**Kick-off: 48-port Cat5e patch panel, 19 inch, 1U, unshielded**

Cabling contractors want to end 48 building cables in one rack unit and patch them to a switch. We plan 20,000 panels a year. It is a middle-priced product: contractors compare offers, but a failed link costs them a site visit.

**Ports and terminals**
- 48 RJ45 ports to IEC 60603-7. Plugs go in with up to 20 N, and each contact presses with at least 0.98 N.
- 384 LSA-type punch-down terminals (IEC 60352-4) for solid copper of 0.40 to 0.64 mm, 0.7 to 1.1 mm over the insulation. Cable jackets measure up to 6 mm. The tool pushes with up to 100 N.
- Near-end crosstalk of 43 dB or better at 100 MHz, with a plug in.
- 1.5 A a contact; 1,000 V between contacts for a minute.

**Rack**
- Width over the ears 482.6 mm, M6 holes 465.1 x 31.75 mm apart, height at most 44.45 mm. Everything behind the ears passes a 450 mm opening.
- At most 115 mm deep, for shallow wall cabinets.
- At most 1.8 kg, since one person holds it up while driving the screws.
- The 48 cables may hang on it with 50 N in all, each tied at the rear.

**Service**
- Any cable can be ended again with the panel still in the rack, disturbing as few live ports as possible. The installer can clear the space above, and leaves 150 mm of spare cable.

**Safety**
- Dry indoor cabinets. All exposed metal is bonded to one earth point. Plastics that hold contacts are V-0.

**Making it**
We have presses, sheet-metal folding, welding, painting, injection moulding and electronics assembly. Regular suppliers cover die casting, extrusion, turned and headed parts, plating, circuit boards, cut sheet and standard fasteners.

# The design

**Where do 384 terminals go?**

The ports are easy to place: two rows of 24. The terminals decide the layout. At 4 mm a way they make 1,536 mm of strip, and each cable needs a 6 mm lane to reach its eight ways.

My first thought is terminals facing the rear on an upright board. In a 450 mm opening that takes four rows. Four rows in 44.45 mm are 11.1 mm apart, and a 6.2 mm strip leaves 4.9 mm between them, less than one jacket. The middle pairs would run stripped across other terminals, which is bad for crosstalk.

The second is one flat level with the strips running front to back. Forty-eight side by side sit 9.4 mm apart, with 3.2 mm between them. Two strips in line, 33.6 mm each, would start 23 mm behind the face and end at 90 mm. That leaves 25 mm of the permitted 115 for screws, a step and a tie shelf, which need about 45 mm.

So I use two tiers, each with 24 strips at the ports' own 15.9 mm pitch. The lanes are 9.7 mm wide, and the panel comes out 102 mm deep. The price is that the upper tier covers the lower terminals.

The height just works. A jack block with its ribs is 15 mm, the board 1.6, the insulator under it 2 and the deck 1.2: together 19.8 mm, so I set the tiers 20 mm apart. The 0.2 mm left has to take the tray's powder and all tolerances, a sum still to be done. The panel is 43.65 mm high.

**Getting at the lower terminals**

A fixed upper tier would mean taking the panel out of the rack. A hinged one can't start to turn, because its jacks stand in windows with 0.3 mm of play. So the upper tier is a tray that slides straight back. Two thumb screws at the rear corners hold it. After about 57 mm the upper jacks are clear of the last lower strip, well within the 150 mm of spare cable. The tray has then left its ledges and is lifted off or held.

**Steelwork**

The worst load on the ears is the tool's 100 N at the rearmost terminal, 54 mm behind the face, with 50 N of cables at about 100 mm: 5.4 + 5.0 = 10.4 N·m. With the tool at an end port nearly all of its moment falls on one ear, together with half of the cables': 7.9 N·m, or about 250 N a screw over 31.75 mm, little for M6. Not shown to hold is the 1.5 mm ear itself, unflanged for 13.5 mm up to the screws: its bending has to be worked out, and the plate thickened if it yields.

The front plate is 1.5 mm DC01 with a 10 mm flange along top and bottom. The base is 1.2 mm DC01: the lower deck, side walls, welding feet and rear shelf in one piece. At 1.2 mm each deck weighs about 0.4 kg; at 2 mm the pair would add over 0.5 kg and break the 1.8 kg limit. Stiffness comes from shape instead. A folded rib, about 11 mm high, crosses the base behind the boards. With some sheet on each side I put it at 900 mm⁴, so 100 N in the middle of 430 mm sinks it about 0.9 mm if it works alone.

The tray slides between the base's walls with 0.6 mm a side, over ledges folded in from them. Two struts cut from the lower deck stand between the boards and back the tray's middle, and the lower jack blocks' ribs back its front. At 20,000 a year all three sheet parts suit progressive dies. Base and plate are welded and then powder coated; the tray is coated by itself.

**Plug and spring**

Eight ports share one moulded block, so the plate needs six windows instead of 48. The block is PBT-GF30 V0. A plug stops on its rear wall. Four 2 mm pegs pass its push to the board, and even on one of them 20 N is only 6.4 MPa.

Contacts 1.02 mm apart can't have their tails in one row of 1 mm holes, so they alternate between two rows 2.5 mm apart. The springs are phosphor bronze, 0.49 x 0.6 mm, which leaves 0.53 mm of air between blades. Each is formed higher than it sits, by 5.4 degrees on the short ones and 7.2 on the long, and its tip rests under a sill. It therefore presses with about 1 N as soon as the plug lifts it off. At the high end of tolerance I expect 2 N on the short springs and 1.7 N on the softer long ones. On levers of 10.8 and 13.3 mm that is 21.6 and 22.6 N·mm over 0.0294 mm³, about 735 and 770 MPa against a yield near 800. That is as far as I want to go. With 4% in hand on an estimated force, the long ones aren't shown to hold; tolerances and creep must be worked out before release, and a stronger alloy taken if needed.

The springs are pressed into a separate carrier for each port, in the open, and the carrier snaps into the block from behind. They are stamped and then plated on the reel: nickel all over, gold on that only where the plug wipes, and tin on the solder tails.

**Wire and fork**

Each terminal is a tinned phosphor bronze fork, 0.4 mm thick with a 0.35 mm slot, standing at 45 degrees to the wire in a white polycarbonate housing. Ribs in the housing grip the insulation on both sides of the fork. Neighbouring pairs have their forks turned 90 degrees to each other, against crosstalk. On the FR4 board, copper fingers under each jack cancel the plug's own crosstalk; the model shows a bare board, its copper still to be laid out.

The solder tails stand 0.8 mm below the board. A slotted 2 mm polycarbonate sheet keeps them 1.2 mm off the steel and carries the tool's push from the strips to the deck.

**Bought parts and earth**

I buy the M3 board screws, the M4 spacers that join the two shelves, their screws, the toothed washers and the M4 earth stud with its washer and nut. Plate and base are one weldment; the tray is bonded through the spacers and thumb screws. Those spots and the threads are masked from powder.

**Order of assembly**

1. Weld base to plate; coat the frame and the tray.
2. Fit the earth stud and the spacers.
3. Press springs into carriers. Slide the carriers into the blocks with the tips held down.
4. Press forks into housings.
5. Set block and strips on each board, stake the pegs, solder, test.
6. Lay in the lower insulators, push the boards into their windows, then screw them down.
7. Slide in the tray, fit the thumb screws, and fill it the same way.
8. Test all 384 paths.

**Check against the brief**

- 48 ports, 384 terminals: met. Conformity to IEC 60603-7 and IEC 60352-4: to be tested.
- Rack fit: met. 482.6 mm over the ears, holes as given, 43.65 mm high, 441 mm at the widest point behind the ears.
- Depth: met, 102 mm. Mass: met, 1.55 kg.
- Contact force: to be tested. I expect 1.05 N on the lowest plug, a thin margin over 0.98. A six-way phone plug pushed in by mistake may bend the two outer springs slightly for good. That stays open: those two need a longer bend or stronger alloy to spring back.
- Plug push of 20 N: to be tested through to the ears. The pegs are lightly loaded.
- Wire range: to be tested at 0.40 and 0.64 mm, and at 0.7 and 1.1 mm over the insulation. Jackets of 6 mm: met; the tightest place is 7 mm, where the lower cables pass between the rib and the tray's step.
- Tool push: to be tested. I expect the middle strips to sink up to 0.9 mm, which the installer will feel.
- Cable load: to be tested; the rack screws have ample reserve, the ears are open. Each cable has its own tie tab, 24 on each shelf.
- Crosstalk: to be tested. My estimate is 43.6 dB on the worst pairs, so the copper fingers will need trimming on first samples.
- 1.5 A and 1,000 V: to be tested.
- Ending a cable again in the rack: met for both rows, with the space above cleared. Disturbing few live ports: missed for the lower row, since all 24 upper cords must come out first. That is the price of two tiers. Before release the tray must be split between the boards into three that draw out singly, so that only the eight cords above the cable come out. The middle part then needs a thumb screw and spacer of its own, and the guides and stiffness of all three have to be worked out.
- Earth: met in layout while the tray is screwed down; drawn out for service, it has no bond, and that misses the brief. Before release each part of the tray needs a flexible lead to the earth stud that stays on while it is lifted off; the lead's length and the room on the stud have to be worked out. The bond's resistance is to be tested.
- V-0 plastics: met by the grades chosen.
- Cost: not costed. Plating nearly eight million of each contact a year will weigh heavily, so the springs get gold only where the plug wipes.

The model doesn't have the changes to the tray yet: it is still in one piece, without the flexible earth leads.

design.py (build123d, millimetres) builds the pieces and their assembly, and ends with product, the parts list, where each made piece names the folder of its shop programs. Its other words: bodies: what moves as one, the first standing still; joins: how the copies of a body hold; joints: a tree, each at 0 in the pose drawn; after: joints that move first; lifts_off: kept on by its weight, or free to be pulled out; flexible: thin and springy; stops: copies that meet at the end of a range; order: each copy with the way it comes from, and how far; show: about six seconds of the product at work; stands: false if it is held, hung or bolted down; mounted: what a wall, door or bench holds; set: formed after fitting; comes_out: pulls right out; limbs: a latch, tab or flap that bends as part of its piece; carries: the load of its use; yearly: how many are made in a year; spec: the ratings, loads, sizes and flows of such a product; tools: tool points with their payload.

FILE: design.py
"""48-port Cat5e unshielded patch panel, 19 inch, 1U: two tiers of three eight-port boards."""
from math import degrees, radians, tan

from build123d import *


# Front plate. Rack face to IEC 60297 / EIA-310, 1U
PANEL_W, PANEL_H, PANEL_D = 482.6, 43.65, 102
RACK_X, RACK_Z, RACK_SLOT = 465.1, 31.75, (11, 7)
PLATE_T, PLATE_R, EAR_R = 1.5, 0.8, 1.5
FLANGE_W, FLANGE_D = 438, 10
RELIEF_W, RELIEF_D = 1.5, 3.2
BLOCK_PITCH, TIER_PITCH, PORT_PITCH, PORTS = 142.4, 20, 15.9, 8
WINDOW_GAP, WINDOW_R = 0.3, 0.3
STUB_D, STUB_H, STUB_Y = 3, 0.7, 6.5  # a half-shear in the base, in a notch of the bottom flange, locates it for welding

# Jack block; y from its face, z from the board. Ports to IEC 60603-7 (RJ45)
BLOCK_W, NOSE_H = PORTS * PORT_PITCH, 13
MOUTH_W, MOUTH_H, SILL_H, MOUTH_LEAD = 11.9, 6.8, 3, 0.5
LATCH_W, LATCH_H, LEVER_W = 6.3, 8.4, 4.06
CATCH_Y, STOP_Y, PLUG_NOSE_Y = 2.4, 8.7, 11.3
POCKET, POCKET_X, POCKET_Z = (3, 1.5), 5.7, 11.4
BLOCK_H, BLOCK_D, WALL, DRAFT, CORE_W = 14, 9.9, 1.2, 0.6, 1.6
SKIRT_H, REST_H = 2.4, 15  # a lower block stands on the base, and the tray's front edge lies on its ribs
TUNNEL_W, TUNNEL_H, HOOD_W, HOOD_H, HOOD_END, RAIL_H = 10.2, 7, 11.6, 8.4, 22.8, 0.9
NOTCH_W, NOTCH_H = 11.6, 1.8
COMB_SLOT, COMB_Y, COMB_END, COMB_H = 0.6, 2.6, 3.6, 2.1  # under the sill
PEG_D, PEG_HOLE, PEG_Y, STAKE_D, STAKE_H = 2, 2.15, 8, 4, 0.8

# Jack springs and their carrier. A latched plug meets each spring at 15 to 21 degrees and 1 to 2 N, over all its tolerances
SPRING_W, SPRING_T, SPRING_R, WAYS, CONTACT_PITCH = 0.49, 0.6, 1.8, 8, 1.02
CONTACT_Y, CONTACT_Z, SLOPE, DIP = 7.7, 3.95, 13, 1  # where the plug bears, and the most that it presses a spring down
ELBOW, KNEE_Y, CRANK_Y, TOE_Y, TIP_Y, TAIL_L, POINT = 2.3, 10.5, 5.9, 4.4, 2.75, 2.4, 0.15
TAIL_Y, ARCH = {"short": 18.5, "long": 21}, {"short": 2.5, "long": 1.3}  # the arch lengthens the beam
PRELOAD = {"short": 5.4, "long": 7.2}  # degrees
ROOT_W, ROOT_BARB, SHOULDER, FUNNEL = 1.1, 0.04, (1.5, 0.6), 0.2
CARRIER_T, TONGUE_W, TONGUE_Y, RECESS_H, RECESS_END, PLAY = 1.5, 6.8, 7.5, 0.7, 17, 0.1
PRONG_T, PRONG_Y, BARB, BARB_Y = 0.8, 14, 0.5, 5.7

# Punch-down strips, LSA type (IEC 60352-4), for solid wire of 0.40 to 0.64 mm, 0.7 to 1.1 over its insulation
STRIP_W, STRIP_L, STRIP_H, STRIP_Y, WAY_PITCH = 6.2, 33.6, 11, 40, 4
CELL, CELL_FLOOR = 2.8, 1.2
WIRE_SLOT, WIRE_PINCH, WIRE_Z, WIRE_LEAD, PINCH_X, PINCH_R = 1, 0.6, 6, 1, 2.3, 0.3
FORK_W, FORK_T, FORK_H, FORK_TAIL, FORK_R = 3.3, 0.4, 9, 0.7, 0.2
GRIP_W, GRIP_Z, VEE_W, VEE_H = 0.35, 2.7, 1.9, 1.2

# Boards. Each lies on an insulator that backs it against the punch-down tool
BOARD_W, BOARD_T, BOARD_Y = 130, 1.6, (5, 64)
BOARD_HOLE, TAIL_HOLE, SCREW_Y = 3.4, 1, (39, 60)
PAD_W, PAD_T, PAD_Y, PAD_SLOT, PAD_BAY = 128, 2, (17, 65.5), 4.8, (10, 7)

# Tray of the upper tier, and the cable shelf that it and the base each end in
TRAY_T, TRAY_R, DECK_W = 1.2, 0.6, 434
DECK_Y, DECK_LEAD, STEP, STEP_Y = 4.5, 3, 4.2, 76
SHELF_W, SHELF_Y, CORNER_R = 441, 83, 1
TABS, TAB_PITCH, TAB_HEAD, TAB_GAP, TIE_SLOT = 24, 16, 5, 2, (10, 3)
TIE_HOLE, TIE_SPAN, TIE_Y = (3, 2.5), 6, 87
OPENING, OPENING_Y = (7, 22), 45.5
TAP_H = 1.1  # tapped collars for the boards' screws
POST_X, POST_Y = 216, 95
POST_AF, POST_L, POST_HOLE = 7, 10, 4.5  # a hexagon spacer between the shelves, under each thumb screw

# Base: the lower tier's deck, with the side walls folded up from it
SIDE_GAP, SIDE_Y, SIDE_Z = 0.6, (15, 65), 24.5
FOOT_W, FOOT_Z, GUSSET_Y = 12, (4, 41), 39
LAP_Y, JOGGLE_Y, JOGGLE_ANGLE = 2.5, 11, 20  # its front edge lies on the plate's bottom flange
RIB_Y, RIB_Z = (67.5, 73.5), 12  # a beam from wall to wall behind the boards
LEDGE_W, LEDGE_Y, LEDGE_GAP, LANCE_Z = 7, (17, 58), 0.15, (12.5, 21.6)  # the tray slides on these; the powder coat fills the gap
STRUT_W, STRUT_Y, STRUT_GAP, LANCE, LANCE_Y = 9, (55, 60), 0.3, 1.5, (36, 62)  # two struts back the tray
EARTH_X, STUD_L, LOCK_WASHER, WASHER, NUT = -204, 8, (4.3, 8, 0.5), (4.3, 9, 0.8), (7, 3.2)  # earth stud

# Screws; the thumb screws at the rear corners are knurled and slotted
M3, M4, M4_PITCH, BOARD_SCREW_L, POST_SCREW_L, LEAD_IN, EDGE_R = 3, 4, 0.7, 5, 6, 0.4, 0.3
COLLAR_D, COLLAR_T, KNOB_D, KNOB_H, SHANK_L, DRIVE = 8, 2.5, 6.5, 7, 5.5, (1, 1.5)


def row(count, pitch):
    return [(i - (count - 1) / 2) * pitch for i in range(count)]


BLOCK_X, PORT_X, WAY_Y = row(3, BLOCK_PITCH), row(PORTS, PORT_PITCH), row(WAYS, WAY_PITCH)
WINDOW = (BLOCK_W + 2 * WINDOW_GAP, NOSE_H + 2 * WINDOW_GAP)
WEB_X = row(PORTS - 1, PORT_PITCH)
PEG_X = WEB_X[::2]
PIN_X = row(WAYS, -CONTACT_PITCH)  # pin 1 is on the right when the latch is up
PIN_TAIL = ["short", "long"] * (WAYS // 2)
FORK_TURN = [45, 45, -45, -45] * 2  # neighbouring pairs stand crosswise, against crosstalk
FRONT_SCREWS = [(x, SCREW_Y[0]) for x in (WEB_X[1], WEB_X[-2])]
BOARD_SCREWS = FRONT_SCREWS + [(x, SCREW_Y[1]) for x in (PORT_X[0], PORT_X[-1])]
TAB_GAPS, TIE_X = row(TABS + 1, TAB_PITCH), row(TABS + 2, TAB_PITCH)
BETWEEN_X = row(2, BLOCK_PITCH)  # between the boards
TAPS = [(bx + x, y) for bx in BLOCK_X for x, y in BOARD_SCREWS]
TIER_Z = [(PANEL_H - NOSE_H) / 2 + z for z in row(2, TIER_PITCH)]  # top faces of the boards
LOW_Z, HIGH_Z = (z - BOARD_T - PAD_T for z in TIER_Z)  # top faces of the decks
POST_Z = HIGH_Z - STEP - TRAY_T - POST_L  # top face of the base's shelf
SIDE_X = DECK_W / 2 + SIDE_GAP + TRAY_T  # outer faces of the side walls
NECK_X = SIDE_X - 2 * TRAY_T - TRAY_R
CEILING_Z = SILL_H + MOUTH_H
CARRIER_W = TUNNEL_W - 2 * PLAY
UP = (Align.CENTER, Align.MIN)
STANDING = (Align.CENTER, Align.CENTER, Align.MIN)


def across(y):
    """The x-z plane at depth y; it faces the front."""
    return Plane.XZ.offset(-y)


def sheet_section(points, t, r):
    """The section of a bent sheet, from the corners of its middle line."""
    with BuildSketch() as section:
        with BuildLine():
            FilletPolyline(*points, radius=r + t / 2)
        trace(line_width=t)
    return section.sketch


def make_front_plate():
    m = PLATE_T / 2
    channel = sheet_section([(FLANGE_D, m), (m, m), (m, PANEL_H - m), (FLANGE_D, PANEL_H - m)], PLATE_T, PLATE_R)
    middle = Plane.XZ.shift_origin((0, 0, PANEL_H / 2))
    with BuildPart() as plate:
        with BuildSketch(middle):
            RectangleRounded(PANEL_W, PANEL_H, EAR_R)
            with GridLocations(0, PANEL_H, 1, 2):
                Rectangle(FLANGE_W, 2 * RELIEF_D, mode=Mode.SUBTRACT)
            with GridLocations(FLANGE_W + RELIEF_W, PANEL_H, 2, 2):
                SlotOverall(2 * RELIEF_D, RELIEF_W, rotation=90, mode=Mode.SUBTRACT)
        extrude(amount=-PLATE_T)
        with BuildSketch(Plane.YZ):
            add(channel)
        extrude(amount=FLANGE_W / 2, both=True)
        fillet(plate.edges().filter_by(Axis.Z).group_by(Axis.Y)[-1], CORNER_R)
        with BuildSketch(), Locations((0, FLANGE_D)):
            SlotCenterToCenter(2 * (FLANGE_D - STUB_Y), STUB_D + PLAY, rotation=90)
        extrude(amount=PLATE_T, mode=Mode.SUBTRACT)
        with BuildSketch(middle):
            with GridLocations(BLOCK_PITCH, TIER_PITCH, len(BLOCK_X), len(TIER_Z)):
                RectangleRounded(*WINDOW, WINDOW_R)
            with GridLocations(RACK_X, RACK_Z, 2, 2):
                SlotOverall(*RACK_SLOT)
        extrude(amount=-PLATE_T, mode=Mode.SUBTRACT)
    return plate.part


# Middle lines of the base and the tray: (y, z) along their depth, (x, z) across a side wall, (x, y) round its foot
MID = TRAY_T / 2
BASE_Z, LAP_Z, SHELF_Z, SIDE_MID = LOW_Z - MID, PLATE_T + MID, POST_Z - MID, SIDE_X - MID
LEDGE_Z, STRUT_Z = (HIGH_Z - TRAY_T - gap - MID for gap in (LEDGE_GAP, STRUT_GAP))
BASE_LINE = [(LAP_Y, LAP_Z), (JOGGLE_Y, LAP_Z), (JOGGLE_Y + (LAP_Z - BASE_Z) / tan(radians(JOGGLE_ANGLE)), BASE_Z),
             (RIB_Y[0], BASE_Z), (RIB_Y[0], RIB_Z), (RIB_Y[1], RIB_Z), (RIB_Y[1] + RIB_Z - SHELF_Z, SHELF_Z), (PANEL_D, SHELF_Z)]
TRAY_LINE = [(DECK_Y, -MID), (STEP_Y, -MID), (STEP_Y + STEP, -MID - STEP), (PANEL_D, -MID - STEP)]
STRUT_LINE = [(SIDE_Y[1], BASE_Z), (STRUT_Y[1], BASE_Z), (STRUT_Y[1], STRUT_Z), (STRUT_Y[0], STRUT_Z)]
SIDE_LINE = [(NECK_X, BASE_Z), (SIDE_MID, BASE_Z), (SIDE_MID, FOOT_Z[0])]
LEDGE_LINE = [(SIDE_MID, SIDE_Z), (SIDE_MID, LEDGE_Z), (SIDE_X - LEDGE_W, LEDGE_Z)]
FOOT_LINE = [(SIDE_MID, SIDE_Y[1]), (SIDE_MID, LAP_Z), (SIDE_X - FOOT_W, LAP_Z)]
SIDE_TOP = [(FLANGE_D, FOOT_Z[1]), (GUSSET_Y, SIDE_Z), (SIDE_Y[1], SIDE_Z)]  # (y, z): a gusset under the top flange, then low
TEE = [(TAB_GAP / 2, 0), (TAB_GAP / 2, -TAB_HEAD), (TIE_SLOT[0] / 2, -TAB_HEAD), (TIE_SLOT[0] / 2, -TAB_HEAD - TIE_SLOT[1])]


def deck(line, half_width, top, front_r):
    """A deck with its cable shelf, and tapped collars on its top face."""
    front = line[0][0]
    with BuildSketch() as tee:
        Polygon((0, TAB_GAP), (TAB_HEAD, TAB_GAP), (TAB_HEAD, 0), *TEE, (0, TEE[-1][1]), align=None)
        fillet(tee.vertices().filter_by(lambda v: (v.X, v.Y) in TEE), CORNER_R)
        mirror(about=Plane.YZ)
    with BuildPart() as part:
        with BuildSketch(Plane.YZ):
            add(sheet_section(line, TRAY_T, TRAY_R))
        extrude(amount=SHELF_W / 2, both=True)
        with BuildSketch(Plane.XY.offset(top)), Locations(TAPS):
            Circle((M3 + TRAY_T) / 2)
        extrude(amount=TAP_H)
        with BuildSketch(Plane.XY.offset(top - RIB_Z)) as plan:
            with Locations((0, front)):
                Rectangle(2 * half_width, PANEL_D - front, align=UP)
            with Locations((0, SHELF_Y)):
                Rectangle(SHELF_W, PANEL_D - SHELF_Y, align=UP)
            fillet(plan.vertices().filter_by(lambda v: v.Y > STEP_Y), CORNER_R)
            fillet(plan.vertices().group_by(Axis.Y)[0], front_r)
            with Locations([(x, PANEL_D) for x in TAB_GAPS]):  # these leave a T-tab for each cable's tie
                add(tee.sketch, mode=Mode.SUBTRACT)
            with Locations([(x, TIE_Y) for x in TIE_X]), GridLocations(TIE_SPAN, 0, 2, 1):
                RectangleRounded(*TIE_HOLE, MID, mode=Mode.SUBTRACT)
            with Locations((-POST_X, POST_Y), (POST_X, POST_Y)):
                Circle(POST_HOLE / 2, mode=Mode.SUBTRACT)
            with Locations(TAPS):
                Circle(M3 / 2, mode=Mode.SUBTRACT)
        extrude(amount=PANEL_H, mode=Mode.INTERSECT)
    return part.part


def make_tray():
    """Its deck's top face lies at z = 0."""
    with BuildPart() as tray:
        add(deck(TRAY_LINE, DECK_W / 2, 0, DECK_LEAD))
        with BuildSketch(), Locations([(x, OPENING_Y) for x in BETWEEN_X]):
            RectangleRounded(*OPENING, MID)
        extrude(amount=-TRAY_T, mode=Mode.SUBTRACT)
    return tray.part


def side_wall():
    with BuildPart() as side:
        extrude(sheet_section(FOOT_LINE, TRAY_T, TRAY_R), amount=PANEL_H, dir=(0, 0, 1))
        with BuildSketch(Plane.YZ) as outline:
            Polygon((0, FOOT_Z[0]), (SIDE_Y[1], FOOT_Z[0]), *SIDE_TOP[::-1], (0, FOOT_Z[1]), align=None)
            fillet(outline.vertices().filter_by(lambda v: v.X > 0 and v.Y > FOOT_Z[0]), CORNER_R)
            with Locations((sum(LEDGE_Y) / 2, LANCE_Z[0])):
                RectangleRounded(LEDGE_Y[1] - LEDGE_Y[0] + 2 * LANCE, LANCE_Z[1] - LANCE_Z[0], MID, align=UP, mode=Mode.SUBTRACT)
        extrude(amount=SHELF_W, mode=Mode.INTERSECT)
        fillet(side.edges().filter_by(Axis.Y).group_by(Axis.X)[0], CORNER_R)
        for line, (start, end) in ((SIDE_LINE, SIDE_Y), (LEDGE_LINE, LEDGE_Y)):
            with BuildSketch(across(end)):
                add(sheet_section(line, TRAY_T, TRAY_R))
            extrude(amount=end - start)
    return side.part


def make_base():
    side = side_wall()
    with BuildPart() as base:
        add([deck(BASE_LINE, NECK_X, LOW_Z, CORNER_R), side])
        mirror(side, Plane.YZ)
        with BuildSketch():
            with Locations([(x, LANCE_Y[0]) for x in BETWEEN_X]):
                RectangleRounded(STRUT_W + 2 * LANCE, LANCE_Y[1] - LANCE_Y[0], MID, align=UP)
            with Locations((EARTH_X, POST_Y)):
                Circle(M4 / 2)
        extrude(amount=POST_Z, mode=Mode.SUBTRACT)
        with BuildSketch(*[Plane.YZ.offset(x) for x in BETWEEN_X]):
            add(sheet_section(STRUT_LINE, TRAY_T, TRAY_R))
        extrude(amount=STRUT_W / 2, both=True)
        for z, mode in ((PLATE_T, Mode.ADD), (PLATE_T + TRAY_T, Mode.SUBTRACT)):  # the half-shear
            with Locations((0, STUB_Y, z - STUB_H)):
                Cylinder(STUB_D / 2, STUB_H, align=STANDING, mode=mode)
    return base.part


def make_jack_block(staked=True):
    """As fitted; staked=False gives it as moulded, with straight pegs."""
    ports, sills, pegs = [(x, 0) for x in PORT_X], [(x, SILL_H) for x in PORT_X], [(x, PEG_Y) for x in PEG_X]
    with BuildPart() as block:
        with BuildSketch(across(STOP_Y)) as body:  # drawn about the board's top, and halved below
            Rectangle(BLOCK_W, 2 * BLOCK_H)
        extrude(amount=STOP_Y, taper=DRAFT)
        extrude(body.sketch, STOP_Y - BLOCK_D)
        with BuildSketch(across(STOP_Y)), Locations([(x, 0) for x in PEG_X]):  # ribs, with a ramp for the tray's edge
            Rectangle(WALL, 2 * REST_H)
        extrude(amount=STOP_Y, taper=DRAFT)
        with BuildSketch(*[Plane.YZ.offset(x) for x in PEG_X]):
            Polygon((STOP_Y, BLOCK_H), (BLOCK_D, BLOCK_H), (STOP_Y, REST_H), align=None)
        extrude(amount=WALL / 2, both=True)
        with BuildSketch(across(BLOCK_D)), Locations(ports):  # a hood over each carrier
            Rectangle(HOOD_W + 2 * WALL, 2 * (HOOD_H + WALL))
        extrude(amount=BLOCK_D - HOOD_END, taper=DRAFT)
        with BuildSketch(across(0)), Locations((0, NOSE_H)):  # the shoulder that bears behind the plate
            Rectangle(BLOCK_W, BLOCK_H, align=UP)
        extrude(amount=-PLATE_T, mode=Mode.SUBTRACT)
        split(bisect_by=Plane.XY)
        chamfer(block.faces().sort_by(Axis.Y)[0].edges(), LEAD_IN)
        with BuildSketch(), Locations((0, PLATE_T)):  # a skirt, between the springs' tips and the steel
            Rectangle(BLOCK_W - 2 * LEAD_IN, COMB_END - PLATE_T, align=UP)
        extrude(amount=-SKIRT_H)

        with BuildSketch(across(STOP_Y)), Locations(sills):  # room for the plug's body
            Rectangle(MOUTH_W, MOUTH_H, align=UP)
        extrude(amount=STOP_Y, taper=-DRAFT, mode=Mode.SUBTRACT)
        with BuildSketch(across(0)), Locations(sills):  # latch slots, between the catches
            Rectangle(LATCH_W, LATCH_H, align=UP)
            Rectangle(LEVER_W, NOSE_H - SILL_H, align=UP)
        extrude(amount=-CATCH_Y, mode=Mode.SUBTRACT)
        with BuildSketch(across(MOUTH_LEAD)), Locations(sills):  # lead-in
            Rectangle(MOUTH_W, MOUTH_H, align=UP)
            Rectangle(LATCH_W, LATCH_H, align=UP)
        extrude(amount=MOUTH_LEAD, taper=-45, mode=Mode.SUBTRACT)
        with BuildSketch(across(CATCH_Y)), Locations([(x, CEILING_Z) for x in PORT_X]):  # the latch springs up in here
            Rectangle(LATCH_W, NOSE_H - CEILING_Z, align=UP)
        extrude(amount=CATCH_Y - BLOCK_D, taper=-DRAFT, mode=Mode.SUBTRACT)
        with BuildSketch(across(STOP_Y)), Locations(sills):  # room for the plug's nose
            Rectangle(LATCH_W, MOUTH_H, align=UP)
        extrude(amount=STOP_Y - PLUG_NOSE_Y, mode=Mode.SUBTRACT)
        # The carrier's tunnel widens toward the rear; its last step leaves a rail on each side
        for start, end, z, width, height in ((COMB_END, STOP_Y, -WALL, TUNNEL_W, SILL_H + 2 * WALL),
                                             (STOP_Y, HOOD_END, -WALL, TUNNEL_W + 2 * PLAY, TUNNEL_H + WALL),
                                             (BLOCK_D, HOOD_END, RAIL_H + PLAY, HOOD_W, HOOD_H - RAIL_H - PLAY)):
            with BuildSketch(across(start)), Locations([(x, z) for x in PORT_X]):
                Rectangle(width, height, align=UP)
            extrude(amount=start - end, taper=-DRAFT, mode=Mode.SUBTRACT)
        with BuildSketch(), Locations([(x, COMB_END) for x in PORT_X]):  # notches for its barbs
            Rectangle(NOTCH_W, BARB_Y - COMB_END, align=UP)
        extrude(amount=NOTCH_H, mode=Mode.SUBTRACT)
        with BuildSketch(across(COMB_END)), Locations([(x, -SKIRT_H) for x in PORT_X]):  # comb for the springs' tips
            Rectangle(PIN_X[0] - PIN_X[-1] + COMB_SLOT, SKIRT_H, align=UP)
            with GridLocations(CONTACT_PITCH, 0, WAYS, 1):
                Rectangle(COMB_SLOT, SKIRT_H + COMB_H, align=UP)
        extrude(amount=COMB_END - COMB_Y, mode=Mode.SUBTRACT)

        with BuildSketch(across(0)), Locations([(x, POCKET_Z) for x in PORT_X]), GridLocations(2 * POCKET_X, 0, 2, 1):
            RectangleRounded(*POCKET, EDGE_R)  # a pocket on each side of the latch
        extrude(amount=WALL - STOP_Y, taper=DRAFT, mode=Mode.SUBTRACT)
        with BuildSketch(across(BLOCK_D)), Locations([(x, WALL) for x in WEB_X]):  # the webs are cored from behind
            RectangleRounded(CORE_W, CEILING_Z - WALL, EDGE_R, align=UP)
        extrude(amount=BLOCK_D - PLATE_T, taper=DRAFT, mode=Mode.SUBTRACT)
        with BuildSketch(), Locations(pegs):  # pegs, heat-staked under the board
            Circle(PEG_D / 2)
        extrude(amount=-BOARD_T)
        with BuildSketch(Plane.XY.offset(-BOARD_T)), Locations(pegs):
            Circle((STAKE_D if staked else PEG_D) / 2)
        extrude(amount=-STAKE_H * (1 if staked else (STAKE_D / PEG_D) ** 2))
        if not staked:
            chamfer(block.edges().group_by(Axis.Z)[0], LEAD_IN)
    return block.part


def root_slots(places, thickness, top):
    """Slots for the contacts' barbed roots, down from a floor's top face, each with a funnel."""
    with BuildPart() as slots:
        with BuildSketch(Plane.YZ):
            Polygon((0, 0), (thickness / 2, 0), (thickness / 2, top - FUNNEL), (thickness / 2 + FUNNEL, top), (0, top), align=None)
            mirror(about=Plane.YZ)
        extrude(amount=ROOT_W / 2, both=True)
    return [place * slots.part for place in places]


def root_edge(tail, top):
    """One edge of such a root, (x, z), from the tail up: a ramp to a barb that bites into the slot's end."""
    return [(tail / 2, 0), (ROOT_W / 2 + ROOT_BARB, top / 2), ((ROOT_W - PLAY) / 2, top / 2), ((ROOT_W - PLAY) / 2, top)]

def make_carrier():
    edge, tongue, tip, catch = CARRIER_W / 2, TONGUE_W / 2, COMB_END + PLAY, BARB_Y - PLAY
    with BuildPart() as carrier:
        with BuildSketch():  # a floor under the springs, between two prongs that snap into the block
            Polygon((0, TONGUE_Y), (tongue, TONGUE_Y), (tongue, PRONG_Y), (edge - PRONG_T, PRONG_Y), (edge - PRONG_T, tip),
                    (edge - PLAY, tip), (edge + BARB, catch - BARB), (edge + BARB, catch), (edge, catch),
                    (edge, HOOD_END), (0, HOOD_END), align=None)
            mirror(about=Plane.YZ)
        extrude(amount=CARRIER_T)
        with BuildSketch():  # it stands off the board's copper fingers
            Rectangle(CARRIER_W - 2 * PRONG_T, RECESS_END, align=UP)
        extrude(amount=RECESS_H, mode=Mode.SUBTRACT)
        with BuildSketch(across(HOOD_END)), Locations((0, RAIL_H + PLAY)), GridLocations(HOOD_W - 2 * PLAY - WALL, 0, 2, 1):
            Rectangle(WALL, WALL, align=UP)  # runners, which lie on the block's rails
        extrude(amount=HOOD_END - PRONG_Y)
        with BuildSketch(Plane.XY.offset(CARRIER_T)), Locations((0, HOOD_END - WALL)):  # shuts the hood, and bears under its roof
            Rectangle(HOOD_W - 2 * PLAY, WALL, align=UP)
        extrude(amount=HOOD_H - CARRIER_T, taper=DRAFT)
        add(root_slots([Pos(x, TAIL_Y[kind]) for x, kind in zip(PIN_X, PIN_TAIL)], SPRING_T, CARRIER_T), mode=Mode.SUBTRACT)
    return carrier.part


def spring_path(kind):
    """Up from the board, down toward the mouth, and under the sill, where the tip presses up."""
    tail_y, toe_z = TAIL_Y[kind], COMB_H - SPRING_T / 2
    (crest_y, crest_z), knee, crank = [(y, CONTACT_Z + (y - CONTACT_Y) * tan(radians(SLOPE))) for y in (tail_y - ELBOW, KNEE_Y, CRANK_Y)]
    crest_z += ARCH[kind]
    return [(tail_y, -TAIL_L), (tail_y, crest_z - ELBOW), (crest_y, crest_z), knee, crank, (TOE_Y, toe_z), (TIP_Y, toe_z)]


# A spring's root ends in a shoulder, which stops on the carrier and sets the blade's height
SPRING_ROOT = root_edge(SPRING_W, CARRIER_T) + [(SHOULDER[0] / 2, CARRIER_T + z) for z in (0, SHOULDER[1])]


def jack_spring(kind):
    with BuildPart() as spring:
        with BuildSketch(Plane.YZ):
            add(sheet_section(spring_path(kind), SPRING_T, SPRING_R))
        extrude(amount=SPRING_W / 2, both=True)
        chamfer(spring.edges().filter_by(Axis.Z).group_by(Axis.Y)[0] + spring.edges().filter_by(Axis.Y).group_by(Axis.Z)[0], POINT)
        with BuildSketch(across(TAIL_Y[kind])):
            Polygon((0, 0), *SPRING_ROOT, (0, SPRING_ROOT[-1][1]), align=None)
            mirror(about=Plane.YZ)
        extrude(amount=SPRING_T / 2, both=True)
    return spring.part


def make_short_spring():
    return jack_spring("short")


def make_long_spring():
    return jack_spring("long")


def make_terminal_housing():
    mouth = WIRE_PINCH / 2 + WIRE_LEAD
    with BuildPart() as housing:
        with BuildSketch():
            RectangleRounded(STRIP_W, STRIP_L, EDGE_R)
        extrude(amount=STRIP_H, taper=DRAFT)
        with BuildSketch(Plane.XY.offset(CELL_FLOOR)), GridLocations(0, WAY_PITCH, 1, WAYS):  # a fork stands on each diagonal
            RectangleRounded(CELL, CELL, FORK_R)
        extrude(amount=STRIP_H - CELL_FLOOR, taper=-DRAFT, mode=Mode.SUBTRACT)
        with BuildSketch(Plane.XY.offset(WIRE_Z)), GridLocations(0, WAY_PITCH, 1, WAYS):
            Rectangle(STRIP_W, WIRE_SLOT)
            with GridLocations(2 * PINCH_X, WIRE_PINCH + 2 * PINCH_R, 2, 2):  # ribs pinch the insulation, up to above the fork
                RegularPolygon(PINCH_R, 6, major_radius=False, mode=Mode.SUBTRACT)
        extrude(amount=STRIP_H - WIRE_Z, taper=-DRAFT, mode=Mode.SUBTRACT)
        with BuildSketch(Plane.YZ), GridLocations(WAY_PITCH, 0, WAYS, 1):
            Polygon((0, STRIP_H - mouth), (mouth, STRIP_H), (-mouth, STRIP_H), align=None)
        extrude(amount=STRIP_W, both=True, mode=Mode.SUBTRACT)
        add(root_slots([Pos(0, y) * Rot(0, 0, a) for y, a in zip(WAY_Y, FORK_TURN)], FORK_T, CELL_FLOOR), mode=Mode.SUBTRACT)
    return housing.part


FORK_HALF = [(0, -TAIL_L), (FORK_TAIL / 4, -TAIL_L), (FORK_TAIL / 2, FORK_T - TAIL_L), *root_edge(FORK_TAIL, CELL_FLOOR),
             (FORK_W / 2, CELL_FLOOR), (FORK_W / 2, FORK_H), (VEE_W / 2, FORK_H), (0, FORK_H - VEE_H)]


def make_fork():
    """Lies in its flat: the tail points to -y, and y = 0 is the board's top."""
    with BuildPart() as fork:
        with BuildSketch() as flat:
            Polygon(*FORK_HALF, align=None)
            fillet(flat.vertices().filter_by(lambda v: v.X == FORK_W / 2), FORK_R)
            mirror(about=Plane.YZ)
            with Locations((0, FORK_H)):
                SlotOverall(2 * (FORK_H - GRIP_Z), GRIP_W, rotation=90, mode=Mode.SUBTRACT)
        extrude(amount=FORK_T / 2, both=True)
    return fork.part


def make_board():
    """The underside lies at z = 0."""
    with BuildPart() as board:
        with BuildSketch():
            with Locations((0, BOARD_Y[0])):
                Rectangle(BOARD_W, BOARD_Y[1] - BOARD_Y[0], align=UP)
            for d, places in [(BOARD_HOLE, BOARD_SCREWS), (PEG_HOLE, [(x, PEG_Y) for x in PEG_X]),
                              (TAIL_HOLE, [(px + x, TAIL_Y[tail]) for px in PORT_X for x, tail in zip(PIN_X, PIN_TAIL)]),
                              (TAIL_HOLE, [(px, STRIP_Y + y) for px in PORT_X for y in WAY_Y])]:
                with Locations(places):
                    Circle(d / 2, mode=Mode.SUBTRACT)
        extrude(amount=BOARD_T)
    return board.part


def make_insulator():
    with BuildPart() as pad:
        with BuildSketch():
            with Locations((0, PAD_Y[0])):
                Rectangle(PAD_W, PAD_Y[1] - PAD_Y[0], align=UP)
            with Locations([(x, PAD_Y[0]) for x in PORT_X]):  # room for each port's solder tails
                Rectangle(*PAD_BAY, align=UP, mode=Mode.SUBTRACT)
                SlotCenterToCenter(2 * (SCREW_Y[1] - PAD_Y[0]), PAD_SLOT, rotation=90, mode=Mode.SUBTRACT)
            with Locations(FRONT_SCREWS):
                Circle(PAD_SLOT / 2, mode=Mode.SUBTRACT)
        extrude(amount=PAD_T)
    return pad.part


def make_thumb_screw():
    with BuildPart() as screw:
        with BuildSketch(Plane.XZ) as half:
            Polygon((0, -SHANK_L), (M4 / 2 - LEAD_IN, -SHANK_L), (M4 / 2, LEAD_IN - SHANK_L), (M4 / 2, 0), (COLLAR_D / 2, 0),
                    (COLLAR_D / 2, COLLAR_T), (KNOB_D / 2, COLLAR_T), (KNOB_D / 2, KNOB_H), (0, KNOB_H), align=None)
            fillet(half.vertices().filter_by(lambda v: v.X > M4 / 2), EDGE_R)
        revolve(axis=Axis.Z)
        with Locations((0, 0, KNOB_H)):
            Box(COLLAR_D, DRIVE[0], 2 * DRIVE[1], mode=Mode.SUBTRACT)
    return screw.part


def hexagon(across_flats, height):
    """A spacer or nut, M4."""
    with BuildPart() as part:
        with BuildSketch():
            RegularPolygon(across_flats / 2, 6, major_radius=False)
            Circle(M4 / 2, mode=Mode.SUBTRACT)
        extrude(amount=height)
    return part.part


def washer(bore, outside, thickness):
    with BuildPart() as part:
        Cylinder(outside / 2, thickness, align=STANDING)
        Hole(bore / 2)
    return part.part


def make_stud():
    """Self-clinching, without its flush head"""
    with BuildPart() as stud:
        Cylinder(M4 / 2, STUD_L, align=STANDING)
        chamfer(stud.edges().group_by(Axis.Z)[-1], LEAD_IN)
    return stud.part


def pan_screw(d, length, head_d, head_h):
    """ISO 7045, with a cross recess."""
    with BuildPart() as screw:
        Cylinder(head_d / 2, head_h, align=STANDING)
        fillet(screw.edges().group_by(Axis.Z)[-1], head_h / 2)
        with BuildSketch():
            Circle(d / 2)
        extrude(amount=-length)
        chamfer(screw.edges().group_by(Axis.Z)[0], 0.12 * d)
        with BuildSketch(Plane.XY.offset(head_h)):
            Rectangle(d, d / 4)
            Rectangle(d / 4, d)
        extrude(amount=-head_h / 2, mode=Mode.SUBTRACT)
    return screw.part


MODULES = [Pos(x, 0, z) for z in TIER_Z for x in BLOCK_X]
JACKS = [module * Pos(x, 0, 0) for module in MODULES for x in PORT_X]
POSTS = [Pos(x, POST_Y, POST_Z) for x in (-POST_X, POST_X)]
EARTH = Pos(EARTH_X, POST_Y, POST_Z)

if __name__ == "__main__":
    board, pad, block, carrier = make_board(), make_insulator(), make_jack_block(), make_carrier()
    short_spring, long_spring, housing, fork = make_short_spring(), make_long_spring(), make_terminal_housing(), make_fork()
    post, thumb_screw, lock_washer = hexagon(POST_AF, POST_L), make_thumb_screw(), washer(*LOCK_WASHER)
    board_screw, post_screw = pan_screw(M3, BOARD_SCREW_L, 5.6, 2.4), pan_screw(M4, POST_SCREW_L, 8, 3.1)
    assembly = Compound(children=[
        make_front_plate(),  # Front plate-1
        make_base(),  # Base-1
        Pos(0, 0, HIGH_Z) * make_tray(),  # Tray-1
        *[at * Pos(0, 0, -BOARD_T - PAD_T) * pad for at in MODULES],  # Insulator
        *[at * Pos(0, 0, -BOARD_T) * board for at in MODULES],  # Board
        *[at * Pos(x, y) * board_screw for at in MODULES for x, y in BOARD_SCREWS],  # Board screw
        *[at * block for at in MODULES],  # Jack block
        *[at * carrier for at in JACKS],  # Contact carrier
        *[at * Pos(x, 0) * short_spring for at in JACKS for x in PIN_X[::2]],  # Short contact spring
        *[at * Pos(x, 0) * long_spring for at in JACKS for x in PIN_X[1::2]],  # Long contact spring
        *[at * Pos(0, STRIP_Y) * housing for at in JACKS],  # Terminal housing
        *[at * Pos(0, STRIP_Y + y) * Rot(90, a, 0) * fork for at in JACKS for y, a in zip(WAY_Y, FORK_TURN)],  # Contact fork
        *[at * post for at in POSTS],  # Post
        *[at * lock_washer for at in [post_at * Pos(0, 0, -TRAY_T - LOCK_WASHER[2]) for post_at in POSTS] + [EARTH]],  # Toothed washer
        *[at * Pos(0, 0, -TRAY_T - LOCK_WASHER[2]) * Rot(180, 0, 0) * post_screw for at in POSTS],  # Post screw
        *[at * Pos(0, 0, POST_L + TRAY_T) * thumb_screw for at in POSTS],  # Thumb screw
        EARTH * Pos(0, 0, -TRAY_T) * make_stud(),  # Earth stud-1
        EARTH * Pos(0, 0, LOCK_WASHER[2]) * washer(*WASHER),  # Earth washer-1
        EARTH * Pos(0, 0, LOCK_WASHER[2] + WASHER[2]) * hexagon(*NUT),  # Earth nut-1
    ])


def copies(name, count, lot=0):
    """The names of the lot-th run of so many copies."""
    return [f"{name}-{lot * count + i + 1}" for i in range(count)]


def springs(count, lot):
    return copies("Short contact spring", count // 2, lot) + copies("Long contact spring", count // 2, lot)


FRONT, REAR, ABOVE, BELOW, RIGHT = [0, -1, 0], [0, 1, 0], [0, 0, 1], [0, 0, -1], [1, 0, 0]
CONTACTS, BOARDS = PORTS * WAYS, len(BLOCK_X)


def module_joins(m):
    board, block, ports = f"Board-{m + 1}", f"Jack block-{m + 1}", range(m * PORTS, (m + 1) * PORTS)
    return [[block, board, "stake"],
            *[[c, block, "snap"] for c in copies("Contact carrier", PORTS, m)],
            *[[c, f"Contact carrier-{j + 1}", "press"] for j in ports for c in springs(WAYS, j)],
            *[[c, f"Terminal housing-{j + 1}", "press"] for j in ports for c in copies("Contact fork", WAYS, j)],
            *[[c, board, "solder"] for c in springs(CONTACTS, m) + copies("Contact fork", CONTACTS, m)]]


def module_steps(m):
    return [
        {"group": f"inserts {m}", "steps": [{"put": copies("Contact carrier", PORTS, m)},
                                            {"put": springs(CONTACTS, m), "from": ABOVE, "travel": 10}]},
        # A fixture holds the springs' tips down through the mouths while the carriers go home
        {"group": f"jacks {m}", "steps": [{"put": [f"Jack block-{m + 1}"]}, {"put": [f"@inserts {m}"], "from": REAR, "travel": 22}]},
        {"group": f"strips {m}", "steps": [{"put": copies("Terminal housing", PORTS, m)},
                                           {"put": copies("Contact fork", CONTACTS, m), "from": ABOVE, "travel": 15}]},
        {"group": f"module {m}", "steps": [{"put": [f"Board-{m + 1}"]}, {"put": [f"@jacks {m}"], "from": ABOVE, "travel": 8},
                                           {"put": [f"@strips {m}"], "from": ABOVE, "travel": 5}]}]


def tier_steps(t, lift):
    """Each board is lowered behind the flange and pushed into its window, which places it, and only then screwed down."""
    return [{"put": copies("Insulator", BOARDS, t), "from": ABOVE, "travel": 45},
            {"put": [f"@module {BOARDS * t + i}" for i in range(BOARDS)], "path": [[0, 2, 0], [0, 0, lift], [0, 10, 0], [0, 0, 45]]},
            {"put": copies("Board screw", BOARDS * len(BOARD_SCREWS), t), "from": ABOVE, "travel": 45}]


def tapped(top):
    return [{"male": False, "d": M3, "pitch": 0.5, "from": [x, y, top - TRAY_T], "to": [x, y, top + TAP_H]} for x, y in TAPS]


def blade(name, spring):
    tail_y = TAIL_Y[spring.split()[0].lower()]
    return {"name": name, "of": spring, "box": [[-1, 0, CARRIER_T - PLAY / 2], [1, HOOD_END, HOOD_H]],
            "at": [0, tail_y, TIER_Z[0] + CARRIER_T], "axis": RIGHT, "range": [0, round(degrees(DIP / (tail_y - CONTACT_Y)), 1)]}


BLADES = [blade(f"blade {i}", spring) for i, spring in enumerate(springs(WAYS, 11), 1)]
ON_A_BOARD = {"Insulator": 1, "Board": 1, "Board screw": len(BOARD_SCREWS), "Jack block": 1, "Contact carrier": PORTS,
              "Terminal housing": PORTS, "Contact fork": CONTACTS}
UPPER_TIER = ["Tray-1", *springs(BOARDS * CONTACTS, 1), *[c for name, n in ON_A_BOARD.items() for c in copies(name, BOARDS * n, 1)]]
SCREWS_OUT, DRAWN_OUT = {"left screw": 15 * 360, "right screw": 15 * 360}, SIDE_Y[1]
GREY = "#d5d7d5 paint"  # RAL 7035
product = {
    "name": "48-port Cat5e patch panel, 19 inch, 1U",
    "yearly": 20000,
    "pieces": {
        "Front plate": {"folder": "front_plate", "material": "steel DC01", "finish": GREY},
        "Base": {"folder": "base", "material": "steel DC01", "finish": GREY, "threads": tapped(LOW_Z)},
        "Tray": {"folder": "tray", "material": "steel DC01", "finish": GREY, "threads": tapped(0)},
        "Board": {"folder": "board", "material": "FR4", "finish": "green plastic"},
        "Insulator": {"folder": "insulator", "material": "PC V0", "finish": "grey plastic"},
        "Jack block": {"folder": "jack_block", "material": "PBT-GF30 V0", "finish": "black plastic", "set": True},
        "Contact carrier": {"folder": "carrier", "material": "PBT-GF30 V0", "finish": "black plastic"},
        # The springs are CuSn8 in extra spring temper (yield about 800 MPa), nickel-plated, with gold only where the plug wipes
        # and tin on the solder tails
        "Short contact spring": {"folder": "short_spring", "material": "phosphor bronze", "finish": "gold", "flexible": True},
        "Long contact spring": {"folder": "long_spring", "material": "phosphor bronze", "finish": "gold", "flexible": True},
        "Terminal housing": {"folder": "terminal_housing", "material": "PC V0", "finish": "white plastic"},
        "Contact fork": {"folder": "fork", "material": "phosphor bronze", "finish": "tin"},
        "Thumb screw": {"folder": "thumb_screw", "material": "cold-heading steel C10C", "finish": "nickel",
                        "threads": [{"male": True, "d": M4, "pitch": M4_PITCH, "from": [0, 0, -1], "to": [0, 0, -SHANK_L]}]},
        "Post": {"bought": "hexagon spacer M4 x 10, female both ends", "material": "brass C360", "finish": "nickel",
                 "threads": [{"male": False, "d": M4, "pitch": M4_PITCH, "from": [0, 0, 0], "to": [0, 0, POST_L]}]},
        "Board screw": {"bought": "ISO7045 M3x5"},
        "Post screw": {"bought": "ISO7045 M4x6"},
        # These bear on bare steel: the earth runs from the stud to the base and plate, and through the posts to the tray
        "Toothed washer": {"bought": "toothed lock washer DIN 6798 A 4.3", "material": "spring steel", "finish": "zinc steel"},
        "Earth stud": {"bought": "STUD M4x8"},
        "Earth washer": {"bought": "ISO7089 M4"},
        "Earth nut": {"bought": "ISO4032 M4"},
    },
    "bodies": {"panel": ["Front plate-1"], "upper tier": UPPER_TIER, "left screw": ["Thumb screw-1"], "right screw": ["Thumb screw-2"]},
    "joins": [["Base-1", "Front plate-1", "weld"],  # spot welds in both feet, projection welds along the bottom flange
              ["Earth stud-1", "Base-1", "press"],
              *[join for m in range(len(MODULES)) for join in module_joins(m)]],
    # With the two thumb screws out, the upper tier slides out to the rear within its own U, and lays the lower terminals open
    "joints": [*[{"name": name, "type": "screw", "on": "panel", "moves": name, "at": list(at.position), "axis": ABOVE,
                  "pitch": M4_PITCH, "range": [0, turn], "comes_out": True} for (name, turn), at in zip(SCREWS_OUT.items(), POSTS)],
               {"name": "draw", "type": "slide", "on": "panel", "moves": "upper tier", "at": [0, STRIP_Y, HIGH_Z], "axis": REAR,
                "range": [0, DRAWN_OUT], "after": SCREWS_OUT, "comes_out": True, "lifts_off": True}],
    "stops": [{"joint": "draw", "at": 0, "between": ["Jack block-5", "Front plate-1"]}],
    "order": [
        {"put": ["Front plate-1"]},
        {"put": ["Base-1"], "from": REAR, "travel": 12},
        {"put": ["Earth stud-1"], "from": BELOW, "travel": 15},
        *[{"put": [name], "from": ABOVE, "travel": 10} for name in ("Toothed washer-3", "Earth washer-1", "Earth nut-1")],
        {"put": copies("Post", 2), "from": ABOVE, "travel": 12},
        *[{"put": copies(name, 2), "from": BELOW, "travel": 12} for name in ("Toothed washer", "Post screw")],
        *[step for m in range(len(MODULES)) for step in module_steps(m)],
        *tier_steps(0, 12),
        {"put": ["Tray-1"], "from": REAR, "travel": PANEL_D},
        {"put": copies("Thumb screw", 2), "from": ABOVE, "travel": 10},
        *tier_steps(1, 1.2)],
    "limbs": BLADES,
    "show": [*[{"move": {b["name"]: share * b["range"][1] for b in BLADES}, "seconds": 0.7} for share in (1, 0)],
             {"move": SCREWS_OUT, "seconds": 1}, {"move": {"draw": LEDGE_Y[1] - 2 * DECK_Y}, "seconds": 1.5},
             {"move": {"draw": 0}, "seconds": 1.5}, {"move": dict.fromkeys(SCREWS_OUT, 0), "seconds": 1}],
    "stands": False,
    "mounted": ["Front plate-1"],
    "carries": [{"on": ["Base-1", "Tray-1"], "newtons": 50}],  # 48 cables hanging from the shelves
    "spec": {"size": [PANEL_W, PANEL_D, PANEL_H], "grams": 1550, "watts": 0,
             "mates": [["Front plate-1", "rack 19 1U"], ["Jack block-1", "RJ45 jack"]],
             "loads": [*[{"on": f"Terminal housing-{n}", "newtons": 100, "way": BELOW} for n in (1, 12, 36)],  # the punch-down tool
                       {"on": "Jack block-5", "newtons": 20, "way": REAR}],  # a plug going in
             "swap": {"pull": FRONT, "grip": "Front plate-1", "tools": True},  # four rack screws, which are the installer's
             "amps": {"Short contact spring-1": 1.5, "Long contact spring-1": 1.5, "Contact fork-1": 1.5}},
}
